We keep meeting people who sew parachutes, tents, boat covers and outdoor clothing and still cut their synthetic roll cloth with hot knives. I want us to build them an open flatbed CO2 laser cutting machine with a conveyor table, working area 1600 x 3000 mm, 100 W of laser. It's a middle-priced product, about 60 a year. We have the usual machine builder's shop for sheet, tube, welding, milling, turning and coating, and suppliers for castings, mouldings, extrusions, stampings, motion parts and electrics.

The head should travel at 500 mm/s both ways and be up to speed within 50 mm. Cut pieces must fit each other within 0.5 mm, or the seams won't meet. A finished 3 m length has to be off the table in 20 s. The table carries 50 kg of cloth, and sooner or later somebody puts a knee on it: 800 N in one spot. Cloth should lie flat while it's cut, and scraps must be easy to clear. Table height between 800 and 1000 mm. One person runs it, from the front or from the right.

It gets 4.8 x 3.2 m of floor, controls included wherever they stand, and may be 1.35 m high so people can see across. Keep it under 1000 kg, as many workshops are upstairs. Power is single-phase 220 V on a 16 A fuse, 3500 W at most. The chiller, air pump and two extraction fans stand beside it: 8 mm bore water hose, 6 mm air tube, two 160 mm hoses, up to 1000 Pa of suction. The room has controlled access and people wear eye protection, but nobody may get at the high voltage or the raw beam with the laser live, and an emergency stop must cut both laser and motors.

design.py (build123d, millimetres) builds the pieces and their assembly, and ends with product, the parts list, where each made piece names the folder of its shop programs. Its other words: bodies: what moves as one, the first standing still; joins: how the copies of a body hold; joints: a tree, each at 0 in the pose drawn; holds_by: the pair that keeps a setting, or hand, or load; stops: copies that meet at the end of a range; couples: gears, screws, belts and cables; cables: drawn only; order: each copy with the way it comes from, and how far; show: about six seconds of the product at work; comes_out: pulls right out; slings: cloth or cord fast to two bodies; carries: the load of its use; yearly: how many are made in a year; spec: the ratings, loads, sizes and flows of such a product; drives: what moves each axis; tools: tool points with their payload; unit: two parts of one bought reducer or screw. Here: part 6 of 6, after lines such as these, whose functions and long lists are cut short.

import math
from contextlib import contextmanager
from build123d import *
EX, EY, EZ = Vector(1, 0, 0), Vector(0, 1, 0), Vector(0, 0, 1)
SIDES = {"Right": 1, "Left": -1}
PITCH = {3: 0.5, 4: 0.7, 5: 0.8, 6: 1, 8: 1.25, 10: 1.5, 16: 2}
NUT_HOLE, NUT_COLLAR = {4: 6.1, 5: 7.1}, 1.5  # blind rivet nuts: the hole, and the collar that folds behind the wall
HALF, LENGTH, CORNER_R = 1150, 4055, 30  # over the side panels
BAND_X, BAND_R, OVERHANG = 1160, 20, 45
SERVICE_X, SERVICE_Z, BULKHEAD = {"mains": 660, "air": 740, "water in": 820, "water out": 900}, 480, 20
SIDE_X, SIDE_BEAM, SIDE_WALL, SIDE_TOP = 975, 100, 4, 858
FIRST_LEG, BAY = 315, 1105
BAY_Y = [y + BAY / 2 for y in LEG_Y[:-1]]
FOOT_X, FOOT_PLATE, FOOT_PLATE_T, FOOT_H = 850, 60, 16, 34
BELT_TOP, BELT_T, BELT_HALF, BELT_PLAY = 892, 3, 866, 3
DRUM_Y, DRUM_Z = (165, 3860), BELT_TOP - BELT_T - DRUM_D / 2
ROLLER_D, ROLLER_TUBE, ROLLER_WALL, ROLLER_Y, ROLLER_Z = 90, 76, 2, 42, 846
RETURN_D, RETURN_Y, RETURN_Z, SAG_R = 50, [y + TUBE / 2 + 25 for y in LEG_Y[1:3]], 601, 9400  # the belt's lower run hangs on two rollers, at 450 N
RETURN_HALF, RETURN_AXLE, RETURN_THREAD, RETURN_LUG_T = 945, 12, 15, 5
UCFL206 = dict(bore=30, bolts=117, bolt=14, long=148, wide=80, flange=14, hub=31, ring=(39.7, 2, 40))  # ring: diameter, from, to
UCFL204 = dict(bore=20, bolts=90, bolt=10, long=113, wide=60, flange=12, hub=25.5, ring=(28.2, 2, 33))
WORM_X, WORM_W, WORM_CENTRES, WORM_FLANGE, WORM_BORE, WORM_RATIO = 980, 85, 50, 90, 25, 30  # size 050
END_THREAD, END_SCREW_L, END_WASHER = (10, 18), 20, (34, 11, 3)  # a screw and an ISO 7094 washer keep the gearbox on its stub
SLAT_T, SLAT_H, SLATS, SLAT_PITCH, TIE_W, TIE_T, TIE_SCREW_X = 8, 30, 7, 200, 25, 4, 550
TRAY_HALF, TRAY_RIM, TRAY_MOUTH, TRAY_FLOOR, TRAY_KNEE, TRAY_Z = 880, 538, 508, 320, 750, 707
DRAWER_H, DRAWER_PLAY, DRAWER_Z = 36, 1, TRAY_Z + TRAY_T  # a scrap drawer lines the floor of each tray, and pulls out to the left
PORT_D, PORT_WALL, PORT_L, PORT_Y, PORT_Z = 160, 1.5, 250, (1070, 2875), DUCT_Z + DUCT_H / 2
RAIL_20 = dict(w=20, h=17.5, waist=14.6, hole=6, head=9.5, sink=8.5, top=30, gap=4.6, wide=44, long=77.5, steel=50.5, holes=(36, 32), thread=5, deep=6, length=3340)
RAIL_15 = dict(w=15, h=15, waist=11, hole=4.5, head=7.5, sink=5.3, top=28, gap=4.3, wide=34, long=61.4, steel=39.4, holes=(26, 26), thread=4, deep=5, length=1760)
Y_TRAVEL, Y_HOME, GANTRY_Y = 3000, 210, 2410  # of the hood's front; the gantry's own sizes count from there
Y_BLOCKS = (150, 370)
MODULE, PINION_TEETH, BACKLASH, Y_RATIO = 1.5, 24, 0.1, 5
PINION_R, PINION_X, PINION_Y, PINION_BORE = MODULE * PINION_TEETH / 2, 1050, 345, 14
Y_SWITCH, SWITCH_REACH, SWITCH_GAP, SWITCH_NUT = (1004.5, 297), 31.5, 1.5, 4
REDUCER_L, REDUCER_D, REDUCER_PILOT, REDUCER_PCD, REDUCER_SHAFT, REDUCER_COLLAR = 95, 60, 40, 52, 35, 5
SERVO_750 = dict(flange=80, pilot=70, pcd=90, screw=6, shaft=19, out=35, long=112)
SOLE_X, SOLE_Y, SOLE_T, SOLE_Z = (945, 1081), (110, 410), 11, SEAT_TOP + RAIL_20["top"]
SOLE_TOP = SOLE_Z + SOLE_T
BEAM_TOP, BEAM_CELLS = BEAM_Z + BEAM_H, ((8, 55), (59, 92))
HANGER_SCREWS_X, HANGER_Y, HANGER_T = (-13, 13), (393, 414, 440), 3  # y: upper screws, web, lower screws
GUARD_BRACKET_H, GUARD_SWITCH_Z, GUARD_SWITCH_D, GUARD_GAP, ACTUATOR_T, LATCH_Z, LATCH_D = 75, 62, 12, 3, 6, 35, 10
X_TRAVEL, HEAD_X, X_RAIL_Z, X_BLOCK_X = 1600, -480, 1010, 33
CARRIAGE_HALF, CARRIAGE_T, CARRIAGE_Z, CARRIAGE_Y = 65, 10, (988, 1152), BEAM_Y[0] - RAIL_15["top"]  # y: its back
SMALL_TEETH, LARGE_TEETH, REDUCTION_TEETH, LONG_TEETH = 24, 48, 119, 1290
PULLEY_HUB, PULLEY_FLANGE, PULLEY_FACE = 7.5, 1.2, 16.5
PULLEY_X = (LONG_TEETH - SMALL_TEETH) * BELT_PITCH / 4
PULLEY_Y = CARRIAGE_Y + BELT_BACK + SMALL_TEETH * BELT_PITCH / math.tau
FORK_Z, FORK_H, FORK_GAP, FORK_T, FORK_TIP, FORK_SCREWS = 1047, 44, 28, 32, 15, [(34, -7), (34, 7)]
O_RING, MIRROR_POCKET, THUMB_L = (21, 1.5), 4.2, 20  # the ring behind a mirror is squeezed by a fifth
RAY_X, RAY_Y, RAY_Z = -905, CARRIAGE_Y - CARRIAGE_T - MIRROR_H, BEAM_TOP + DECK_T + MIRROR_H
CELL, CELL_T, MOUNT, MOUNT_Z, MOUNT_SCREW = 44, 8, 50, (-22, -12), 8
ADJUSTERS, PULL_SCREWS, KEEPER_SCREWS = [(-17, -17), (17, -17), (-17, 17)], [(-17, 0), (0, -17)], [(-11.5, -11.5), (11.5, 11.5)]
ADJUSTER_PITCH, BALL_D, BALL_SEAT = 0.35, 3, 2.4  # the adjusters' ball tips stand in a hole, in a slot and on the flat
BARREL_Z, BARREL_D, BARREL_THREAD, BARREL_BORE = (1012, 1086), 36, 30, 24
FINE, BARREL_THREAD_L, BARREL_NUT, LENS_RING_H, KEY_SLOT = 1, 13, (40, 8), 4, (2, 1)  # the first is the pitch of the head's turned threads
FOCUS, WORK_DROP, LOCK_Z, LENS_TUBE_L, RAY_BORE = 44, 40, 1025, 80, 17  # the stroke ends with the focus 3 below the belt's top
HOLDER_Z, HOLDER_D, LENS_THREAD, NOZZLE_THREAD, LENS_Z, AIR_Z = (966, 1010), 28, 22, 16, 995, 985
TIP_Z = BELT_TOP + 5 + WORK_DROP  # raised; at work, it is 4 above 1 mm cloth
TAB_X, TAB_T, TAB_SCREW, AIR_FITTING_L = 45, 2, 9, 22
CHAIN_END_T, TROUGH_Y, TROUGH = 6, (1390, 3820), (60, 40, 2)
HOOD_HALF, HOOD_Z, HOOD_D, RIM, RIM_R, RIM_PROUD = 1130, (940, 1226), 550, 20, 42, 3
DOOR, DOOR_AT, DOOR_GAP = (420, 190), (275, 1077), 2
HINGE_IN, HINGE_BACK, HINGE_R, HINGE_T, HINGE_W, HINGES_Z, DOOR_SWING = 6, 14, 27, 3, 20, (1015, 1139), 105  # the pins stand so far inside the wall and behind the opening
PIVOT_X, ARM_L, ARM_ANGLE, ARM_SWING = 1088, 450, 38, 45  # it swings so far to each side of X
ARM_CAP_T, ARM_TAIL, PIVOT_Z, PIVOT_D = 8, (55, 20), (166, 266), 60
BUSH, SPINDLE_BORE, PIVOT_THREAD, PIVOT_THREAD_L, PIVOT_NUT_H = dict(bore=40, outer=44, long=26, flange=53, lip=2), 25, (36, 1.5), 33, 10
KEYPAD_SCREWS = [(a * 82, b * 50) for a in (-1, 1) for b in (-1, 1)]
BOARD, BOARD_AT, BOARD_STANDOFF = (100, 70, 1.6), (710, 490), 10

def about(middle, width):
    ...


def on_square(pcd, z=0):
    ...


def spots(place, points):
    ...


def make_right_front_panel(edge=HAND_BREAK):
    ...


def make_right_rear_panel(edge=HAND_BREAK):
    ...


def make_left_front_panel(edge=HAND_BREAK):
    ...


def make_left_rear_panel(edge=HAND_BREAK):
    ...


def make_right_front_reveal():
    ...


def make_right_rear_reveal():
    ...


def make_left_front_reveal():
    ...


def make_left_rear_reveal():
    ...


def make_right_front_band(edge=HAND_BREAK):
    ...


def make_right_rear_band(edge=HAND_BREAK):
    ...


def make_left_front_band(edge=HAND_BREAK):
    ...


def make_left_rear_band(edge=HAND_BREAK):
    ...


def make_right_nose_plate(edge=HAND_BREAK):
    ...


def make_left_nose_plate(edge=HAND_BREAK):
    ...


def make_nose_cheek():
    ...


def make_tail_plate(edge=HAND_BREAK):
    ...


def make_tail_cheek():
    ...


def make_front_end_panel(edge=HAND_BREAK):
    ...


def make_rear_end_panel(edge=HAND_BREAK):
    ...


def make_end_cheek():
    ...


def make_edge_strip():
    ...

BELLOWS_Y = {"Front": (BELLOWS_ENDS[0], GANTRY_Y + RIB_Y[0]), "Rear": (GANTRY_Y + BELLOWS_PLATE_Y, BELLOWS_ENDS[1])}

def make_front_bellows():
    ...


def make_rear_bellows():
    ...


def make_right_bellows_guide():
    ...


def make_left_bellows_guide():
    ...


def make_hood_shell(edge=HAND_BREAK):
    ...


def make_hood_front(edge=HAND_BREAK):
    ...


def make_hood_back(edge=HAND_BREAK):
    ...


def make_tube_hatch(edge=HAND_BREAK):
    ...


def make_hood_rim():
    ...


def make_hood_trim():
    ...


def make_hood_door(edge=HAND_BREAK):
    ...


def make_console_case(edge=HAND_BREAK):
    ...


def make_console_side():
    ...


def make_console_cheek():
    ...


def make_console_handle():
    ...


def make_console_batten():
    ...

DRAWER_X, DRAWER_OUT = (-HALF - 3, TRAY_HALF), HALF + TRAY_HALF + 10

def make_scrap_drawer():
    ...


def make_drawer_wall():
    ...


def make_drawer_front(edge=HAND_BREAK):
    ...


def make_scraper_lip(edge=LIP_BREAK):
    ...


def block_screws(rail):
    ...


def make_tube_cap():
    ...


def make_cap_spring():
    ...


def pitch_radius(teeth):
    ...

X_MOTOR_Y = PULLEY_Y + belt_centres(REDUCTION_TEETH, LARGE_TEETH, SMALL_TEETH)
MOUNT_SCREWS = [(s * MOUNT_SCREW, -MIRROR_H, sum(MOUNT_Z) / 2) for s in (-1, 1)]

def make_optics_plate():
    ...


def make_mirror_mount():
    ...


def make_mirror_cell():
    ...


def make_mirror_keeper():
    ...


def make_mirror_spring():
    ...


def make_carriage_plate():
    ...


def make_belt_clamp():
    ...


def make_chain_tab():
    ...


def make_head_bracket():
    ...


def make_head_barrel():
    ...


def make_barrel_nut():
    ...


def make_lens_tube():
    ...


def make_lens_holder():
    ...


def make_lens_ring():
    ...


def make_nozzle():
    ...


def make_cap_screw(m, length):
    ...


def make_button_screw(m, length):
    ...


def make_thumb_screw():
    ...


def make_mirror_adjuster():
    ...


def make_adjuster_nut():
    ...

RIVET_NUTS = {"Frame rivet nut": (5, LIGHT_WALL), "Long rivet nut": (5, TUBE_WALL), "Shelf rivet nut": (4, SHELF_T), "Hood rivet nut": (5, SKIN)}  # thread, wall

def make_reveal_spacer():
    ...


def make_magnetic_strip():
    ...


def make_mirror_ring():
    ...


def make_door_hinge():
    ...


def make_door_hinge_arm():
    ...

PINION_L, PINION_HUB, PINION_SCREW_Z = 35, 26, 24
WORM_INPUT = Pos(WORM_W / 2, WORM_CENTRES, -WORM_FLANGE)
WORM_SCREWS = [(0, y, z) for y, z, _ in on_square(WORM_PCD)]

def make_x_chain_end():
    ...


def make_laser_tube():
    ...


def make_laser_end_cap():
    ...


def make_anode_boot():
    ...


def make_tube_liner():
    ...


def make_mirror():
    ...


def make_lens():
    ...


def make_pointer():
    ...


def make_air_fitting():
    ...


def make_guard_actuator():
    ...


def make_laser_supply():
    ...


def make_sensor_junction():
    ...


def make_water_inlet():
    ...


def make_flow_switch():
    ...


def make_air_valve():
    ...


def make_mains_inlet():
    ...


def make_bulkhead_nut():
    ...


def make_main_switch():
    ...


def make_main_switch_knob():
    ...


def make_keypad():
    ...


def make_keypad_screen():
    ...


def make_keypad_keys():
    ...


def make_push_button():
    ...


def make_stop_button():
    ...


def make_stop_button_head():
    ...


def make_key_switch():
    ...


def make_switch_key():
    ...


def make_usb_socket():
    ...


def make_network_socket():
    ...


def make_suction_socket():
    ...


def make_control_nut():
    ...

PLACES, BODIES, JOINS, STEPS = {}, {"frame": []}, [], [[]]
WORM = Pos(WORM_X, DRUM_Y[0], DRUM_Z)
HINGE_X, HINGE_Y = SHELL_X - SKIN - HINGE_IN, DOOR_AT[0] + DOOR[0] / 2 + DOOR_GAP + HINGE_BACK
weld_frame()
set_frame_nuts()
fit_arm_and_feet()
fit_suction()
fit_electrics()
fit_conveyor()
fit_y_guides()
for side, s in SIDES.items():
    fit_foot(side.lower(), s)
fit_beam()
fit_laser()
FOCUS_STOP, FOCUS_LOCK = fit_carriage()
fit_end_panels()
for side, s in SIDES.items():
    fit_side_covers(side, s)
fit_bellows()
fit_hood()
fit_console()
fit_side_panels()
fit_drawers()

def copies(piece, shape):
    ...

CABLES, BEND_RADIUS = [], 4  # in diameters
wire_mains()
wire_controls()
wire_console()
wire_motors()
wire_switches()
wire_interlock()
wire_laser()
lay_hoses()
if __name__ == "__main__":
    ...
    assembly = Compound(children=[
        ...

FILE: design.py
        *copies("Laser supply", make_laser_supply()),  # Laser supply
        *copies("Sensor junction", make_sensor_junction()),  # Sensor junction
        *copies("Tube liner", make_tube_liner()),  # Tube liner
        *copies("Laser tube", make_laser_tube()),  # Laser tube
        *copies("Anode boot", make_anode_boot()),  # Anode boot
        *copies("Laser end cap", make_laser_end_cap()),  # Laser end cap
        *copies("Tube cap", make_tube_cap()),  # Tube cap
        *copies("Cap spring", make_cap_spring()),  # Cap spring
        *copies("Cap screw M5x70", make_cap_screw(5, 70)),  # Cap screw M5x70
        *copies("Optics plate", make_optics_plate()),  # Optics plate
        *copies("Mirror cell", make_mirror_cell()),  # Mirror cell
        *copies("Mirror ring", make_mirror_ring()),  # Mirror ring
        *copies("Mirror", make_mirror()),  # Mirror
        *copies("Mirror keeper", make_mirror_keeper()),  # Mirror keeper
        *copies("Mirror mount", make_mirror_mount()),  # Mirror mount
        *copies("Adjuster nut", make_adjuster_nut()),  # Adjuster nut
        *copies("Mirror adjuster", make_mirror_adjuster()),  # Mirror adjuster
        *copies("Mirror spring", make_mirror_spring()),  # Mirror spring
        *copies("Cap screw M3x30", make_cap_screw(3, 30)),  # Cap screw M3x30
        *copies("Cap screw M4x16", make_cap_screw(4, 16)),  # Cap screw M4x16
        *copies("Carriage plate", make_carriage_plate()),  # Carriage plate
        *copies("Head bracket", make_head_bracket()),  # Head bracket

        *copies("Head barrel", make_head_barrel()),  # Head barrel
        *copies("Barrel nut", make_barrel_nut()),  # Barrel nut
        *copies("Pointer", make_pointer()),  # Pointer
        *copies("Lens holder", make_lens_holder()),  # Lens holder
        *copies("Lens", make_lens()),  # Lens
        *copies("Lens ring", make_lens_ring()),  # Lens ring
        *copies("Lens tube", make_lens_tube()),  # Lens tube
        *copies("Nozzle", make_nozzle()),  # Nozzle
        *copies("Air fitting", make_air_fitting()),  # Air fitting
        *copies("Thumb screw", make_thumb_screw()),  # Thumb screw
        *copies("Cap screw M4x14", make_cap_screw(4, 14)),  # Cap screw M4x14
        *copies("Belt clamp", make_belt_clamp()),  # Belt clamp
        *copies("Chain tab", make_chain_tab()),  # Chain tab
        *copies("X chain end", make_x_chain_end()),  # X chain end
        *copies("Scraper lip", make_scraper_lip()),  # Scraper lip
        *copies("Front end panel", make_front_end_panel()),  # Front end panel
        *copies("End cheek", make_end_cheek()),  # End cheek
        *copies("Rear end panel", make_rear_end_panel()),  # Rear end panel
        *copies("Mains inlet", make_mains_inlet()),  # Mains inlet
        *copies("Bulkhead nut", make_bulkhead_nut()),  # Bulkhead nut
        *copies("Air valve", make_air_valve()),  # Air valve
        *copies("Water inlet", make_water_inlet()),  # Water inlet
        *copies("Flow switch", make_flow_switch()),  # Flow switch
        *copies("Main switch", make_main_switch()),  # Main switch
        *copies("Main switch knob", make_main_switch_knob()),  # Main switch knob
        *copies("Stop button", make_stop_button()),  # Stop button
        *copies("Stop button head", make_stop_button_head()),  # Stop button head
        *copies("Network socket", make_network_socket()),  # Network socket
        *copies("Suction socket", make_suction_socket()),  # Suction socket
        *copies("Control nut", make_control_nut()),  # Control nut
        *copies("Reveal spacer", make_reveal_spacer()),  # Reveal spacer
        *copies("Right front reveal", make_right_front_reveal()),  # Right front reveal
        *copies("Right rear reveal", make_right_rear_reveal()),  # Right rear reveal
        *copies("Right bellows guide", make_right_bellows_guide()),  # Right bellows guide
        *copies("Right front band", make_right_front_band()),  # Right front band
        *copies("Right nose plate", make_right_nose_plate()),  # Right nose plate
        *copies("Nose cheek", make_nose_cheek()),  # Nose cheek
        *copies("Right rear band", make_right_rear_band()),  # Right rear band
        *copies("Tail plate", make_tail_plate()),  # Tail plate
        *copies("Tail cheek", make_tail_cheek()),  # Tail cheek
        *copies("Edge strip", make_edge_strip()),  # Edge strip
        *copies("Left front reveal", make_left_front_reveal()),  # Left front reveal
        *copies("Left rear reveal", make_left_rear_reveal()),  # Left rear reveal
        *copies("Left bellows guide", make_left_bellows_guide()),  # Left bellows guide
        *copies("Left front band", make_left_front_band()),  # Left front band
        *copies("Left nose plate", make_left_nose_plate()),  # Left nose plate
        *copies("Left rear band", make_left_rear_band()),  # Left rear band
        *copies("Front bellows", make_front_bellows()),  # Front bellows
        *copies("Rear bellows", make_rear_bellows()),  # Rear bellows
        *copies("Hood front", make_hood_front()),  # Hood front
        *copies("Hood shell", make_hood_shell()),  # Hood shell
        *copies("Hood back", make_hood_back()),  # Hood back
        *copies("Door hinge", make_door_hinge()),  # Door hinge
        *copies("Door hinge arm", make_door_hinge_arm()),  # Door hinge arm
        *copies("Hood door", make_hood_door()),  # Hood door
        *copies("Guard actuator", make_guard_actuator()),  # Guard actuator
        *copies("Hood rim", make_hood_rim()),  # Hood rim
        *copies("Hood trim", make_hood_trim()),  # Hood trim
        *copies("Tube hatch", make_tube_hatch()),  # Tube hatch
        *copies("USB socket", make_usb_socket()),  # USB socket
        *copies("Console case", make_console_case()),  # Console case
        *copies("Console side", make_console_side()),  # Console side
        *copies("Console batten", make_console_batten()),  # Console batten
        *copies("Console cheek", make_console_cheek()),  # Console cheek
        *copies("Console handle", make_console_handle()),  # Console handle
        *copies("Button screw M5x20", make_button_screw(5, 20)),  # Button screw M5x20
        *copies("Keypad", make_keypad()),  # Keypad
        *copies("Keypad screen", make_keypad_screen()),  # Keypad screen
        *copies("Keypad keys", make_keypad_keys()),  # Keypad keys
        *copies("Push button", make_push_button()),  # Push button
        *copies("Key switch", make_key_switch()),  # Key switch
        *copies("Switch key", make_switch_key()),  # Switch key
        *copies("Magnetic strip", make_magnetic_strip()),  # Magnetic strip
        *copies("Right front panel", make_right_front_panel()),  # Right front panel
        *copies("Right rear panel", make_right_rear_panel()),  # Right rear panel
        *copies("Left front panel", make_left_front_panel()),  # Left front panel
        *copies("Left rear panel", make_left_rear_panel()),  # Left rear panel
        *copies("Scrap drawer", make_scrap_drawer()),  # Scrap drawer
        *copies("Drawer wall", make_drawer_wall()),  # Drawer wall
        *copies("Drawer front", make_drawer_front()),  # Drawer front
    ])


def made(material, finish, *names):
    return {name: {"folder": name.lower().replace(" ", "_"), "material": material, "finish": finish} for name in names}


def bought(what, material, finish, grams, threads=(), **words):
    return {"bought": what, "material": material, "finish": finish, "grams": grams, **({"threads": threads} if threads else {}), **words}


def threads(d, starts, way, length, pitch=None, male=False):
    return [{"male": male, "d": d, "pitch": pitch or PITCH[d], "from": list(Vector(p)), "to": list(Vector(p) + way * length)} for p in starts]


def sided(*names):
    return [f"{side} {name}" for side in SIDES for name in names]


S235, DC01, ALLOY, PROFILE, STAINLESS = "mild steel S235", "steel DC01", "aluminium 6061-T6", "aluminium 6063-T6", "stainless steel 304"
LIGHT_GREY, MID_GREY, DARK_GREY, FRAME_GREY, TEAL = "#b9b8b5 paint", "#686867 paint", "#454342 paint", "#2e2f31 paint", "#17b8b8"
ORIGIN = [(0, 0, 0)]
STANDARDS = {"Cap screw": "ISO4762", "Button screw": "ISO7380", "Countersunk screw": "ISO10642", "Set screw": "ISO4026", "Bolt": "ISO4017", "Nut": "ISO4032", "Washer": "ISO7089", "Dowel": "ISO2338"}
Y_GUIDE, X_GUIDE = "profile rail and two carriages 20, standard, 3340 long, 17.8 kN", "profile rail and two carriages 15, standard, 1760 long, 11.4 kN"
RACK_SET, PLANETARY, WORM_UNIT = "rack and pinion set, module 1.5, 24 teeth, 3100 long, hardened", "planetary reducer size 60, 5:1, 40 N m", "worm gearbox size 050, 30:1, hollow shaft 25"
LARGE_SERVO, SMALL_SERVO = "AC servo motor 220 V 750 W, 2.4 N m, 3000 rpm, 17-bit encoder", "AC servo motor 220 V 400 W, 1.27 N m, 3000 rpm, 17-bit encoder, shaft with a flat"
DRUM_UNIT, ROLLER_UNIT, PULLEY_UNIT = "oval flanged bearing unit UCFL206, sealed", "oval flanged bearing unit UCFL204, sealed", "flanged ball bearing F608-2RS"
Y_CARRIER, X_CARRIER, CO2_TUBE = "drag chain 27 x 46, R75, end brackets with strain relief", "drag chain 10 x 22, R28, end brackets with strain relief", "CO2 laser tube 100 W, 80 x 1600, water-cooled, with anode boot"
OPERATOR_PANEL, STOP_UNIT, KEY_UNIT = "operator panel of the motion controller, 24 V 3 W", "emergency stop button 22 mm, twist release, 2 NC, 240 V 3 A", "key switch 22 mm, 1 NO, 240 V 3 A"
RETURN_UNIT, BUSH_UNIT = "conveyor return roller 50 x 1738 with guide flanges, ball bearings, axle 12 tapped M8", "rubber-metal bush 8 x 24 x 16"
HINGE_UNIT, ISOLATOR = "concealed gooseneck hinge, weld-on, 107 degrees", "lockable main switch, 2 poles, 230 V 25 A"

PIECES = {
    **made(S235, FRAME_GREY, "Base member", "Leg", "Foot plate", "Plinth sill", "Side beam", *sided("rail seat"), "Cross member", "Outrigger", "Cover post", "Band stringer",
           "Panel stringer", "Skirt rail", "Toe rail", "Ledge rail", "Strip lug", "Front bearing plate", "Rear bearing plate", "Jack lug", "Torque lug", "Reducer plate",
           "Chain trough", "Drip channel", "Earth boss", "Cable eye", "Pivot housing", "Pivot lug", "Arm stop", "Return lug"),
    **made(DC01, "#8e9296 paint", "Cabinet side", "Cabinet front", "Cabinet rear", "Cabinet lid", "Exhaust duct", "Duct floor", "Duct end", "Duct hatch"),
    **made(S235, "#8e9296 paint", "Exhaust spigot", "Drum tube", "Drum disc", "Drum web", "Guide ring", "Roller tube", "Roller disc", "Roller web"),
    **made("structural steel S355", "#8e9296 paint", "Drive stub", "Drum stub", "Roller stub"),
    **made("rubber NBR", "#553a38 rubber", "Drum lagging", "Roller lagging"),
    **made(DC01, LIGHT_GREY, *sided("front panel", "rear panel")),
    **made(DC01, f"{TEAL} paint", *sided("front reveal", "rear reveal")),
    **made(DC01, DARK_GREY, *sided("front band", "rear band", "nose plate"), "Nose cheek", "Tail plate", "Tail cheek", "End cheek", "Rear end panel"),
    **made(DC01, MID_GREY, "Front end panel", "Hood shell", "Hood front", "Hood back", "Hood door", "Tube hatch", "Console case", "Console side"),
    **made(DC01, FRAME_GREY, *sided("pinion guard"), "Belt guard", "Bellows plate"),
    **made(DC01, "blackened steel", "Stripper blade", "Stripper web", "Band guard", "Scraper lip"),
    **made(PROFILE, "polished aluminium", "Edge strip", *sided("bellows guide")),
    **made(STAINLESS, "stainless steel", "Mirror keeper", "Chain tab", "Cable guard", "Grid tie", "Grid slat", "Grid comb", "Grid margin", "Grid end"),
    **made("stainless steel 303", "stainless steel", "Jackshaft", "Idler shaft"),
    **made("aluminium 6061-T4", "#cfcfcd paint", "Hood rim"),
    **made("acrylic", f"{TEAL} plastic", "Hood trim"),
    **made(S235, "#c9c9cb paint", "Arm side", "Arm outer strip", "Arm inner strip", "Arm cap", "Arm spindle", "Console neck", "Console back", "Console batten"),
    **made(S235, "zinc steel", "Chain hanger", "Striker plate", "Stand foot"),
    **made(PROFILE, "aluminium", "Cross beam", "Switch bracket", "Guard bracket"),
    **made("aluminium 5052-H32", "aluminium", "Tube shelf", "Electrical plate", "Suction tray", "Tray end", "Tray outlet", "Downtake", "Downtake splitter", "Scrap drawer", "Drawer wall", "Drawer front"),
    **made(ALLOY, "aluminium", "Foot sole", "Foot rib", "Foot saddle", "Y stop block", "X stop block", "Shelf arm", "Tube stand", "Tube cap", "Motor plate", "Optics plate",
           "Pulley fork", "Tension block", "Belt clamp", "Console cheek", "Console handle", "Bellows runner"),
    **made(ALLOY, "black anodised aluminium", "Carriage plate", "Mirror mount", "Mirror cell", "Head bracket", "Head barrel", "Barrel nut", "Lens tube", "Lens holder", "Lens ring"),
    **made("brass C360", "brass", "Nozzle"),
    **made("spring steel", "steel", "Mirror spring", "Cap spring"),
    **made("FR4", "green plastic", "Interlock board"),
    **{name: {"bought": f"{STANDARDS[kind]} {size}", "finish": "zinc steel"} for name in PLACES for kind, _, size in [name.rpartition(" ")] if kind in STANDARDS},
    "Shaft clip": {"bought": "DIN6799 6"},
    "Tapping screw": {"bought": "TAPPING 4.2x9.5"},
    "Thumb screw": bought("knurled thumb screw DIN 464 M4 x 20", "stainless steel", "stainless steel", 9, threads(4, ORIGIN, -EZ, THUMB_L, male=True)),
    "Mirror adjuster": bought("fine adjusting screw M4 x 0.35 x 20 with ball tip", "stainless steel", "stainless steel", 9, threads(4, ORIGIN, -EZ, THUMB_L - BALL_D / 2, ADJUSTER_PITCH, True)),
    "Adjuster nut": bought("knurled lock nut M4 x 0.35", "brass", "brass", 1, threads(4, ORIGIN, EZ, 3, ADJUSTER_PITCH)),
    **{name: bought(f"flush rivet nut M{m}, set in a wall of {wall}", "steel", "zinc steel", (m - 2) / 2, threads(m, [(0, 0, -wall - NUT_COLLAR)], -EZ, m + 0.5), set=True)
       for name, (m, wall) in RIVET_NUTS.items()},
    "End screw": bought("hexagon screw ISO 4017 M10 x 20 with pre-applied thread lock, DIN 267-27", "steel", "zinc steel", 23, threads(END_THREAD[0], ORIGIN, -EZ, END_SCREW_L, male=True)),
    "End washer": bought("extra large washer ISO 7094 M10, 11 x 34 x 3", "steel", "zinc steel", 19),
    "Reveal spacer": bought("spacer 5.3 x 10 x 2", "steel", "zinc steel", 1),
    "Pulley spacer": bought("spacer 8.2 x 12 x 10", "steel", "zinc steel", 5),
    "Magnetic strip": bought("self-adhesive magnet strip 19 x 1.8, 1500 long", "ferrite", "black plastic", 170),
    "Mirror ring": {"bought": "ORING 21x1.5"},
    "Drum key": bought("parallel key DIN 6885 A 8 x 7 x 50", "steel C45", "steel", 21),
    "Pinion key": bought("parallel key DIN 6885 A 5 x 5 x 25", "steel C45", "steel", 5),
    "Levelling foot": bought("levelling foot M16 x 100, base 80 with pad, 800 kg", "steel", "black steel", 270, threads(16, [(0, 0, FOOT_H)], EZ, 100, male=True)),
    "Y buffer": bought("rubber buffer 30 x 25, M8 stud", "rubber", "black rubber", 38, threads(8, ORIGIN, -EZ, 20, male=True)),
    "X buffer": bought("rubber buffer 15 x 15, M4 stud", "rubber", "black rubber", 6, threads(4, ORIGIN, -EZ, 10, male=True)),
    "Pivot bush": bought("flanged composite bush 40 x 44 x 26, flange 53", "bronze", "bronze", 60),
    "Pivot nut": bought("slotted ring nut GB 812 M36 x 1.5", "steel", "zinc steel", 95, threads(36, ORIGIN, EZ, PIVOT_NUT_H, 1.5)),
    "Thrust washer": bought("hardened thrust washer 36 x 53 x 2", "steel", "steel", 18),
    "Disc spring": bought("disc spring DIN 2093 C 71, 71 x 36 x 2, free height 4.6, fitted 3.95", "spring steel", "blackened steel", 46),
    "Torque bush": bought(BUSH_UNIT, "rubber", "black rubber", 6),
    "Torque bush sleeve": bought(BUSH_UNIT, "steel", "zinc steel", 10),
    "Return roller": bought(RETURN_UNIT, "aluminium", "aluminium", 1350),
    "Return axle": bought(RETURN_UNIT, "steel", "zinc steel", 1670, [thread for way in (EZ, -EZ) for thread in threads(8, [way * RETURN_HALF], -way, RETURN_THREAD)]),
    "Door hinge": bought(HINGE_UNIT, "steel", MID_GREY, 16),
    "Door hinge arm": bought(HINGE_UNIT, "steel", MID_GREY, 55),
    "Push latch": bought("magnetic push latch for a 10 mm hole, 15 N", "ABS", "grey plastic", 9),
    **{f"{end} bellows": bought("flat bellows 80 x 38, 62 folds on PVC frames, 145 to 3300 long, hook-and-loop ends", "cloth", "black cloth", 400) for end in BELLOWS_Y},
    "Cable entry": bought("cable entry grommet for a 58 x 46 hole, with slit membrane", "rubber", "black rubber", 14),
    "Earth grommet": bought("rubber grommet for a 9.5 mm hole, bore 4", "rubber", "black rubber", 1),
    "Neck grommet": bought("rubber grommet for a 25 mm hole, bore 19", "rubber", "black rubber", 3),
    "Neck plug": bought("ribbed tube plug 80 x 80", "LDPE", "grey plastic", 32),
    "Y rail": bought(Y_GUIDE, "bearing steel", "ground steel", 7340),
    "Y block": bought(Y_GUIDE, "bearing steel", "ground steel", 300, threads(5, block_screws(RAIL_20), -EZ, RAIL_20["deep"])),
    "X rail": bought(X_GUIDE, "bearing steel", "ground steel", 2550),
    "X block": bought(X_GUIDE, "bearing steel", "ground steel", 180, threads(4, block_screws(RAIL_15), -EZ, RAIL_15["deep"])),
    "Rack": bought(RACK_SET, "steel C45", "blackened steel", 8800),
    "Pinion": bought(RACK_SET, "steel C45", "blackened steel", 140, threads(4, [(0, PINION_BORE / 2, PINION_SCREW_Z)], EY, 6)),
    "Planetary case": bought(PLANETARY, "steel", "aluminium", 900, threads(5, on_square(REDUCER_PCD), EZ, 10) + threads(6, on_square(SERVO_750["pcd"], REDUCER_L), -EZ, 14)),
    "Planetary output": bought(PLANETARY, "steel", "steel", 340),
    "Planetary input": bought(PLANETARY, "steel", "steel", 140),
    "Worm case": bought(WORM_UNIT, "aluminium", "#3a62a8 paint", 2100, threads(6, spots(WORM_INPUT, on_square(SERVO_750["pcd"])), EZ, 14) + threads(8, WORM_SCREWS, EX, 10)),
    "Worm wheel": bought(WORM_UNIT, "bronze", "bronze", 1050),
    "Worm shaft": bought(WORM_UNIT, "steel", "steel", 350),
    "Large servo stator": bought(LARGE_SERVO, "aluminium", "black paint", 1700),
    "Large servo rotor": bought(LARGE_SERVO, "steel", "steel", 750),
    "Small servo stator": bought(SMALL_SERVO, "aluminium", "black paint", 900),
    "Small servo rotor": bought(SMALL_SERVO, "steel", "steel", 350),
    "Drum bearing": bought(DRUM_UNIT, "cast iron", "green paint", 790),
    "Drum bearing inner ring": bought(DRUM_UNIT, "bearing steel", "steel", 140, threads(6, [(0, UCFL206["bore"] / 2, UCFL206["ring"][2] - 4)], EY, 4.8)),
    "Roller bearing": bought(ROLLER_UNIT, "cast iron", "green paint", 400),
    "Roller bearing inner ring": bought(ROLLER_UNIT, "bearing steel", "steel", 70, threads(6, [(0, UCFL204["bore"] / 2, UCFL204["ring"][2] - 4)], EY, 4.1)),
    "Pulley bearing": bought(PULLEY_UNIT, "bearing steel", "steel", 8),
    "Pulley bearing inner ring": bought(PULLEY_UNIT, "bearing steel", "steel", 5),
    **{name: bought(f"timing pulley HTD 3M, {teeth} teeth, 15 mm belt, bore {bore}", "aluminium", "aluminium", grams, threads(4, [(0, -bore / 2, PULLEY_HUB / 2)], -EY, 4))
       for name, teeth, bore, grams in (("Small pulley", SMALL_TEETH, 8, 20), ("Large pulley", LARGE_TEETH, 8, 80), ("Motor pulley", SMALL_TEETH, 14, 16))},
    "Long belt": bought("timing belt HTD 3M, 15 wide, steel cords, cut 3870 long", "rubber", "black rubber", 150, flexible=True),
    "Reduction belt": bought("timing belt HTD 3M, 15 wide, endless, 357 long", "rubber", "black rubber", 14, flexible=True),
    "Roller band": bought("elastic flat belt 14 x 4, joined in place at 4% stretch", "rubber", "black rubber", 40, flexible=True),
    "Mesh belt": bought("stainless wire mesh conveyor belt, 1732 wide, 7860 long, spliced in place", "stainless wire mesh", "#32393b paint", 38000),
    "Y drag chain": bought(Y_CARRIER, "PA6", "black plastic", 1400),
    "Y chain end": bought(Y_CARRIER, "steel", "zinc steel", 60, threads(4, [(x, 0) for x in HANGER_SCREWS_X], -EZ, CHAIN_END_T - 0.2)),
    "X drag chain": bought(X_CARRIER, "PA6", "black plastic", 170),
    "X chain end": bought(X_CARRIER, "steel", "zinc steel", 25, threads(4, [(x, 0) for x in about(0, 2 * TAB_SCREW)], -EZ, CHAIN_END_T - 0.2)),
    "Laser tube": bought(CO2_TUBE, "glass", "clear", 3600),
    "Laser end cap": bought(CO2_TUBE, "brass", "brass", 90),
    "Anode boot": bought(CO2_TUBE, "silicone rubber", "red rubber", 25),
    "Tube liner": bought("rubber strip 15 x 3.2, 87 long", "rubber", "black rubber", 5),
    "Mirror": bought("gold-coated silicon mirror 25 x 3", "silicon", "gold", 3),
    "Lens": bought("zinc selenide lens 20, focal length 63.5", "glass", "#e8b030 plastic", 4),
    "Pointer": bought("red pointer module 12 x 35, 24 V 5 mW", "brass", "brass", 15),
    "Air fitting": bought("push-in fitting M5 for 6 mm tube", "brass", "nickel", 6, threads(5, ORIGIN, -EZ, 4.5, male=True)),
    "Proximity switch": bought("inductive proximity switch M8 x 1 with lock nut, 2 mm on all metals, 24 V 200 mA", "brass", "nickel", 14, threads(8, ORIGIN, -EZ, SWITCH_REACH, 1, True)),
    "Guard switch": bought("coded magnetic guard switch M12 x 1 with lock nut, potential-free reed contact, 24 V 0.4 A", "PA6", "red plastic", 16, threads(GUARD_SWITCH_D, ORIGIN, -EZ, SWITCH_REACH, 1, True)),
    "Guard actuator": bought("coded magnet for the guard switch, 14 x 6", "ferrite", "red plastic", 4),
    "Main switch": bought(ISOLATOR, "PA6", "#e0b028 plastic", 150),
    "Main switch knob": bought(ISOLATOR, "PA6", "red plastic", 20),
    "Filter fan": bought("filter fan 24 V 4 W, 50 m3/h, for a 92 x 92 hole", "ABS", "grey plastic", 190),
    "Outlet filter": bought("outlet filter for a 92 x 92 hole", "ABS", "grey plastic", 70),
    "USB socket": bought("panel USB A socket 22 mm, 5 V 1.5 A", "PA6", "black plastic", 15, threads(22, ORIGIN, -EZ, 14, 1, True)),
    "Network socket": bought("panel RJ45 socket 22 mm, 50 V 1 A", "PA6", "black plastic", 15, threads(22, ORIGIN, -EZ, 14, 1, True)),
    "Suction socket": bought("panel socket 22 mm, 2 poles, 24 V 2 A", "PA6", "black plastic", 15, threads(22, ORIGIN, -EZ, 14, 1, True)),
    "Servo drive": bought("AC servo drive 220 V 750 W, 4.5 A, 13.5 A peak, with dynamic brake that shorts the motor when power goes", "PC", "#d8d8d2 plastic", 1100),
    "Motion controller": bought("laser motion controller, 4 axes, two-sided homing, suction output, USB and Ethernet, 24 V 48 W", "steel", "black paint", 650),
    "Laser supply": bought("CO2 laser power supply 220 V 700 W, 28 kV 28 mA, with fan", "aluminium", "black paint", 3200),
    "Mains filter": bought("mains filter 250 V 20 A", "steel", "nickel", 350),
    "Sensor junction": bought("sensor junction box, 6 ports, 24 V 2 A", "PA6", "grey plastic", 110),
    "Control supply": bought("enclosed power supply 24 V 150 W, 6.5 A", "aluminium", "aluminium", 480),
    "Top hat rail": bought("top-hat rail 35 x 7.5, 240 long", "steel", "zinc steel", 85),
    "Circuit breaker": bought("circuit breaker, 2 poles, 230 V C16 A, with rail clip", "PA6", "white plastic", 220),
    "Contactor": bought("contactor 230 V 25 A, coil 24 V, 2 auxiliary contacts, with rail clip", "PA6", "grey plastic", 380),
    "Terminal row": bought("row of 9 terminals, 4 mm2 32 A, with rail clip", "PA6", "#8a8f94 plastic", 110),
    "Earth lug": bought("ring terminal M5 for 2.5 mm2", "copper", "tin", 2),
    "Toothed washer": bought("toothed lock washer DIN 6798 A 5.3", "steel", "zinc steel", 0.3),
    "Board standoff": bought("male-female hexagon standoff M3 x 10 + 6", "brass", "brass", 2, threads(3, ORIGIN, -EZ, 6, male=True) + threads(3, [(0, 0, BOARD_STANDOFF)], -EZ, 7)),
    **{name: bought(what, material, finish, grams, threads(BULKHEAD, ORIGIN, EZ, 12, 1.5, True)) for name, what, material, finish, grams in (
        ("Mains inlet", "latching mains inlet M20 x 1.5, 2 poles and earth, 250 V 20 A", "PA6", "black plastic", 22),
        ("Water inlet", "bulkhead hose fitting M20 x 1.5, 8 mm tails", "brass", "brass", 170),
        ("Flow switch", "bulkhead water flow switch, 2 l/min, 24 V 0.5 A", "brass", "brass", 240),
        ("Air valve", "bulkhead solenoid air valve 24 V 5 W, push-in 6 mm", "aluminium", "black paint", 260))},
    "Bulkhead nut": bought("lock nut M20 x 1.5", "brass", "nickel", 15, threads(BULKHEAD, ORIGIN, EZ, 6, 1.5)),
    "Keypad": bought(OPERATOR_PANEL, "ABS", "#8d8d8b plastic", 300, threads(3, KEYPAD_SCREWS, EZ, 6)),
    "Keypad screen": bought(OPERATOR_PANEL, "glass", "black plastic", 30),
    "Keypad keys": bought(OPERATOR_PANEL, "PET", "white plastic", 6),
    "Push button": bought("push button 22 mm, momentary, 24 V 5 A", "PA6", "#7fa6b8 plastic", 30, threads(22, ORIGIN, -EZ, 14, 1, True)),
    "Stop button": bought(STOP_UNIT, "PA6", "#e0b028 plastic", 42, threads(22, ORIGIN, -EZ, 14, 1, True)),
    "Stop button head": bought(STOP_UNIT, "PA6", "red plastic", 9),
    "Key switch": bought(KEY_UNIT, "zinc", "chrome", 60, threads(22, ORIGIN, -EZ, 14, 1, True)),
    "Switch key": bought(KEY_UNIT, "PA6", "black plastic", 10),
    "Control nut": bought("panel nut M22 x 1", "brass", "nickel", 9, threads(22, ORIGIN, EZ, 5, 1)),
}

# Fine threads of made pieces
for name, cut in {
    "Arm spindle": threads(36, [(0, 0, PIVOT_Z[1] + BUSH["lip"])], EZ, PIVOT_THREAD_L, 1.5, True),
    "Head barrel": threads(BARREL_THREAD, [(0, 0, BARREL_Z[1])], -EZ, BARREL_THREAD_L, 1, True),
    "Barrel nut": threads(BARREL_THREAD, ORIGIN, EZ, 8, 1),
    "Lens tube": threads(LENS_THREAD, [(0, 0, HOLDER_Z[1] - 2)], -EZ, 6, 1, True),
    "Lens ring": threads(LENS_THREAD, ORIGIN, EZ, 4, 1, True),
    "Lens holder": threads(LENS_THREAD, [(0, 0, HOLDER_Z[1])], -EZ, 11.5, 1) + threads(NOZZLE_THREAD, [(0, 0, HOLDER_Z[0])], EZ, 9, 1),
    "Nozzle": threads(NOZZLE_THREAD, [(0, 0, 2)], EZ, 6, 1, True),
    "Mirror mount": threads(4, [(*at, MOUNT_Z[0]) for at in ADJUSTERS], EZ, MOUNT_Z[1] - MOUNT_Z[0], ADJUSTER_PITCH) + threads(4, MOUNT_SCREWS, EY, 8),
}.items():
    PIECES[name]["threads"] = cut


def hinge(name, on, at, axis, **words):
    return {"name": name, "type": "hinge", "on": on, "moves": name, "at": list(at), "axis": list(axis), **words}


Y_RANGE, X_RANGE = (Y_HOME - GANTRY_Y, Y_HOME + Y_TRAVEL - GANTRY_Y), about(-HEAD_X, X_TRAVEL)
ARM_RANGE = about(-ARM_ANGLE, 2 * ARM_SWING)

product = {
    "name": "Flatbed CO2 laser cutter with conveyor table, 1600 x 3000",
    "yearly": 60,
    "pieces": PIECES,
    "bodies": BODIES,
    "joins": JOINS,
    "joints": [
        {"name": "Y", "type": "slide", "on": "frame", "moves": "gantry", "at": [SIDE_X, GANTRY_Y + sum(Y_BLOCKS) / 2, SOLE_Z], "axis": list(EY), "range": Y_RANGE},
        {"name": "X", "type": "slide", "on": "gantry", "moves": "carriage", "at": [HEAD_X, GANTRY_Y + CARRIAGE_Y, X_RAIL_Z], "axis": list(EX), "range": X_RANGE},
        {"name": "focus", "type": "slide", "on": "carriage", "moves": "lens tube", "at": [HEAD_X, GANTRY_Y + RAY_Y, LOCK_Z], "axis": list(EZ), "range": [-FOCUS, 0], "holds_by": [FOCUS_LOCK, "Lens tube-1"]},
        hinge("conveyor", "frame", (0, DRUM_Y[0], DRUM_Z), EX, moves="front drum"),
        hinge("rear drum", "frame", (0, DRUM_Y[1], DRUM_Z), EX),
        hinge("discharge roller", "frame", (0, ROLLER_Y, ROLLER_Z), EX),
        hinge("conveyor rotor", "frame", (WORM * WORM_INPUT).position, EZ),
        *[hinge(f"{side.lower()} {part}", "gantry", (s * PINION_X, GANTRY_Y + PINION_Y, z), EZ) for side, s in SIDES.items() for part, z in (("pinion", SOLE_TOP), ("rotor", SOLE_TOP + REDUCER_L))],
        hinge("jackshaft", "gantry", (PULLEY_X, GANTRY_Y + PULLEY_Y, FORK_Z), EZ),
        hinge("idler", "gantry", (-PULLEY_X, GANTRY_Y + PULLEY_Y, FORK_Z), EZ),
        hinge("X rotor", "gantry", (PULLEY_X, GANTRY_Y + X_MOTOR_Y, BEAM_TOP), EZ),
        hinge("console arm", "frame", (PIVOT_X, FIRST_LEG, PIVOT_Z[0]), EZ, range=ARM_RANGE, holds_by=["Thrust washer-1", "Pivot bush-1"]),
        *[hinge(f"return roller {k}", "frame", (0, y, RETURN_Z), EX) for k, y in enumerate(RETURN_Y, 1)],
        *[hinge(f"{side.lower()} door", "gantry", (s * HINGE_X, GANTRY_Y + HINGE_Y, DOOR_AT[1]), EZ * s, range=[0, DOOR_SWING]) for side, s in SIDES.items()],
        *[{"name": f"drawer {k}", "type": "slide", "on": "frame", "moves": f"drawer {k}", "at": [-TRAY_HALF, y, DRAWER_Z], "axis": list(-EX), "range": [0, DRAWER_OUT], "comes_out": True}
          for k, y in enumerate(BAY_Y, 1)],
    ],
    "stops": [
        *[{"joint": "focus", "at": at, "between": ["Lens tube-1", FOCUS_STOP]} for at in (-FOCUS, 0)],
        *[{"joint": "console arm", "at": at, "between": ["Arm cap-1", "Arm stop-1"]} for at in ARM_RANGE],
        *[{"joint": f"{side.lower()} door", "at": 0, "between": [f"Hood door-{k}", f"Push latch-{k}"]} for k, side in enumerate(SIDES, 1)],
        *[{"joint": f"{side.lower()} door", "at": DOOR_SWING, "between": [f"Door hinge arm-{2 * k}", "Hood shell-1"]} for k, side in enumerate(SIDES, 1)],
        *[{"joint": f"drawer {k}", "at": 0, "between": [f"Scrap drawer-{k}", f"Tray end-{k}"]} for k, _ in enumerate(BAY_Y, 1)],
    ],
    "slings": [[f"{end} bellows-{k}", "frame", "gantry"] for end in BELLOWS_Y for k in (1, 2)],
    "couples": [
        *[{"follows": f"{side.lower()} pinion", "drive": "Y", "ratio": s * math.degrees(1 / PINION_R), "between": [f"Pinion-{k}", f"Rack-{k}"]} for k, (side, s) in enumerate(SIDES.items(), 1)],
        *[{"follows": f"{side.lower()} rotor", "drive": f"{side.lower()} pinion", "ratio": Y_RATIO, "between": [f"Planetary input-{k}", f"Planetary output-{k}"], "unit": True} for k, side in enumerate(SIDES, 1)],
        {"follows": "jackshaft", "drive": "X", "ratio": math.degrees(1 / pitch_radius(SMALL_TEETH)), "between": ["Small pulley-1", "Belt clamp-1"], "belt": "Long belt-1"},
        {"follows": "idler", "drive": "jackshaft", "ratio": 1, "between": ["Small pulley-2", "Small pulley-1"], "belt": "Long belt-1"},
        {"follows": "X rotor", "drive": "jackshaft", "ratio": LARGE_TEETH / SMALL_TEETH, "between": ["Motor pulley-1", "Large pulley-1"], "belt": "Reduction belt-1"},
        {"follows": "rear drum", "drive": "conveyor", "between": ["Drum lagging-2", "Drum lagging-1"], "belt": "Mesh belt-1"},
        *[{"follows": f"return roller {k}", "drive": "conveyor", "between": [f"Return roller-{k}", "Drum lagging-1"], "belt": "Mesh belt-1", "crossed": True} for k in (1, 2)],
        *[{"follows": "discharge roller", "drive": "conveyor", "between": ["Roller tube-1", "Drum tube-1"], "belt": f"Roller band-{k}"} for k in (1, 2)],
        {"follows": "conveyor rotor", "drive": "conveyor", "ratio": WORM_RATIO, "between": ["Worm shaft-1", "Worm wheel-1"], "unit": True},
    ],
    # Y: two motors x 2.4 N m x 5 x 0.95 on 18 mm give 1260 N; the servo drives limit it to what the reducers' shafts bear.
    # X: 1.27 N m x 2 on 11.5 mm gives 220 N, limited to what the belt bears. Conveyor: 2.4 N m x 30 x 0.7, at the peak limited to what the gearbox bears.
    "drives": [
        {"joint": "Y", "by": ["Large servo stator-2", "Large servo rotor-2"], "rated": 1000, "peak": 1400, "speed": 600, "brake": False},  # the left motor gives half of it
        {"joint": "X", "by": ["Small servo stator-1", "Small servo rotor-1"], "rated": 135, "peak": 270, "speed": 600, "brake": False},
        {"joint": "conveyor", "by": ["Large servo stator-1", "Large servo rotor-1"], "rated": 50, "peak": 84, "speed": 160, "brake": False},
    ],
    "tools": [{"on": "Nozzle-1", "at": [HEAD_X, GANTRY_Y + RAY_Y, TIP_Z], "payload_kg": 0}],
    "carries": [{"on": [f"Grid slat-{k + 1}" for k in range(SLATS)], "newtons": 500}],  # 50 kg of cloth, through the belt
    # Supply rails
    #   220 V AC 16 A: inlet, main switch, breaker, filter; from there to the 24 V supply and to the contactor. Earth goes to its boss on the frame and on to the plate;
    #     the mains leads have three cores, and take it to the drives and the laser supply, from which a core runs to the gantry's shelf.
    #   220 V AC switched, 25 A contactor: terminal row to four servo drives (4.5 A each to the motor, 13.5 A peak) and, through the Y chain, the laser supply (3.2 A).
    #   24 V DC 6.5 A, control supply: motion controller with keypad, switches and pointer (2 A), interlock board with air valve (0.3 A), contactor coil (0.2 A), cabinet fan (0.2 A), suction output (0.2 A).
    #   28 kV 28 mA, laser supply: red lead to the anode, black return from the cathode.
    # Loads and inputs
    #   Conveyor, X, right Y and left Y servo: one drive each, a motor lead and an encoder lead each; the last three through the Y chain. None has a holding brake; the drives short the motors when power goes.
    #   Two Y switches, two X switches, pointer: sensor junction, then one lead through the Y chain to the controller, which homes each Y motor on its own switch.
    #   Both stop buttons, key switch and start button: in series with the contactor's coil, by a lead from the rear and one in the arm, so either stop cuts drives and laser;
    #     one auxiliary contact bridges the start button once the contactor is in.
    #   The other auxiliary contact (J2), flow switch (J3) and the reed contacts of right door, tube hatch and left door (J4, by a lead of their own through the Y chain):
    #     all potential-free, and in series with the interlock board's relay. Its contact (J5) goes by its own lead to the laser supply's protection input.
    #   USB socket on the console and network socket on the rear panel: one lead each to the controller.
    #   Air valve: switched by the interlock board. Keypad and push buttons: controller, by two leads in the arm. Chiller, pump and fans have their own mains.
    #   Suction socket on the rear panel: the controller's output to the 24 V coil of the exhaust fans' starter. It stops the fans ahead of each feed, as suction holds the belt on its grid.
    "cables": CABLES,
    "order": STEPS[0],
    "show": [
        {"move": {"focus": -WORK_DROP}, "seconds": 0.4},
        {"move": {"Y": -1700, "X": 200}, "seconds": 2.9},
        {"move": {"X": 1100}, "seconds": 1.5},
        {"move": {"Y": -1000, "X": 700}, "seconds": 1.3},
        {"move": {"Y": 0, "X": 0, "conveyor": 280}, "seconds": 1.8},
    ],
    "spec": {
        "size": [None, LENGTH + 2 * OVERHANG, HOOD_Z[1]], "volts": 220, "watts": 3500,
        "grams": 915000,
        "flows": [{"of": "air", "in": [0, BAY_Y[0], TRAY_KNEE + 40], "out": [-HALF, PORT_Y[0], PORT_Z]}],  # the suction
        "loads": [{"on": f"Grid slat-{SLATS // 2 + 1}", "newtons": 800, "way": [0, 0, -1], "at": [0, BAY_Y[1], BELT_TOP - BELT_T]}],  # a knee on the table
    },
}
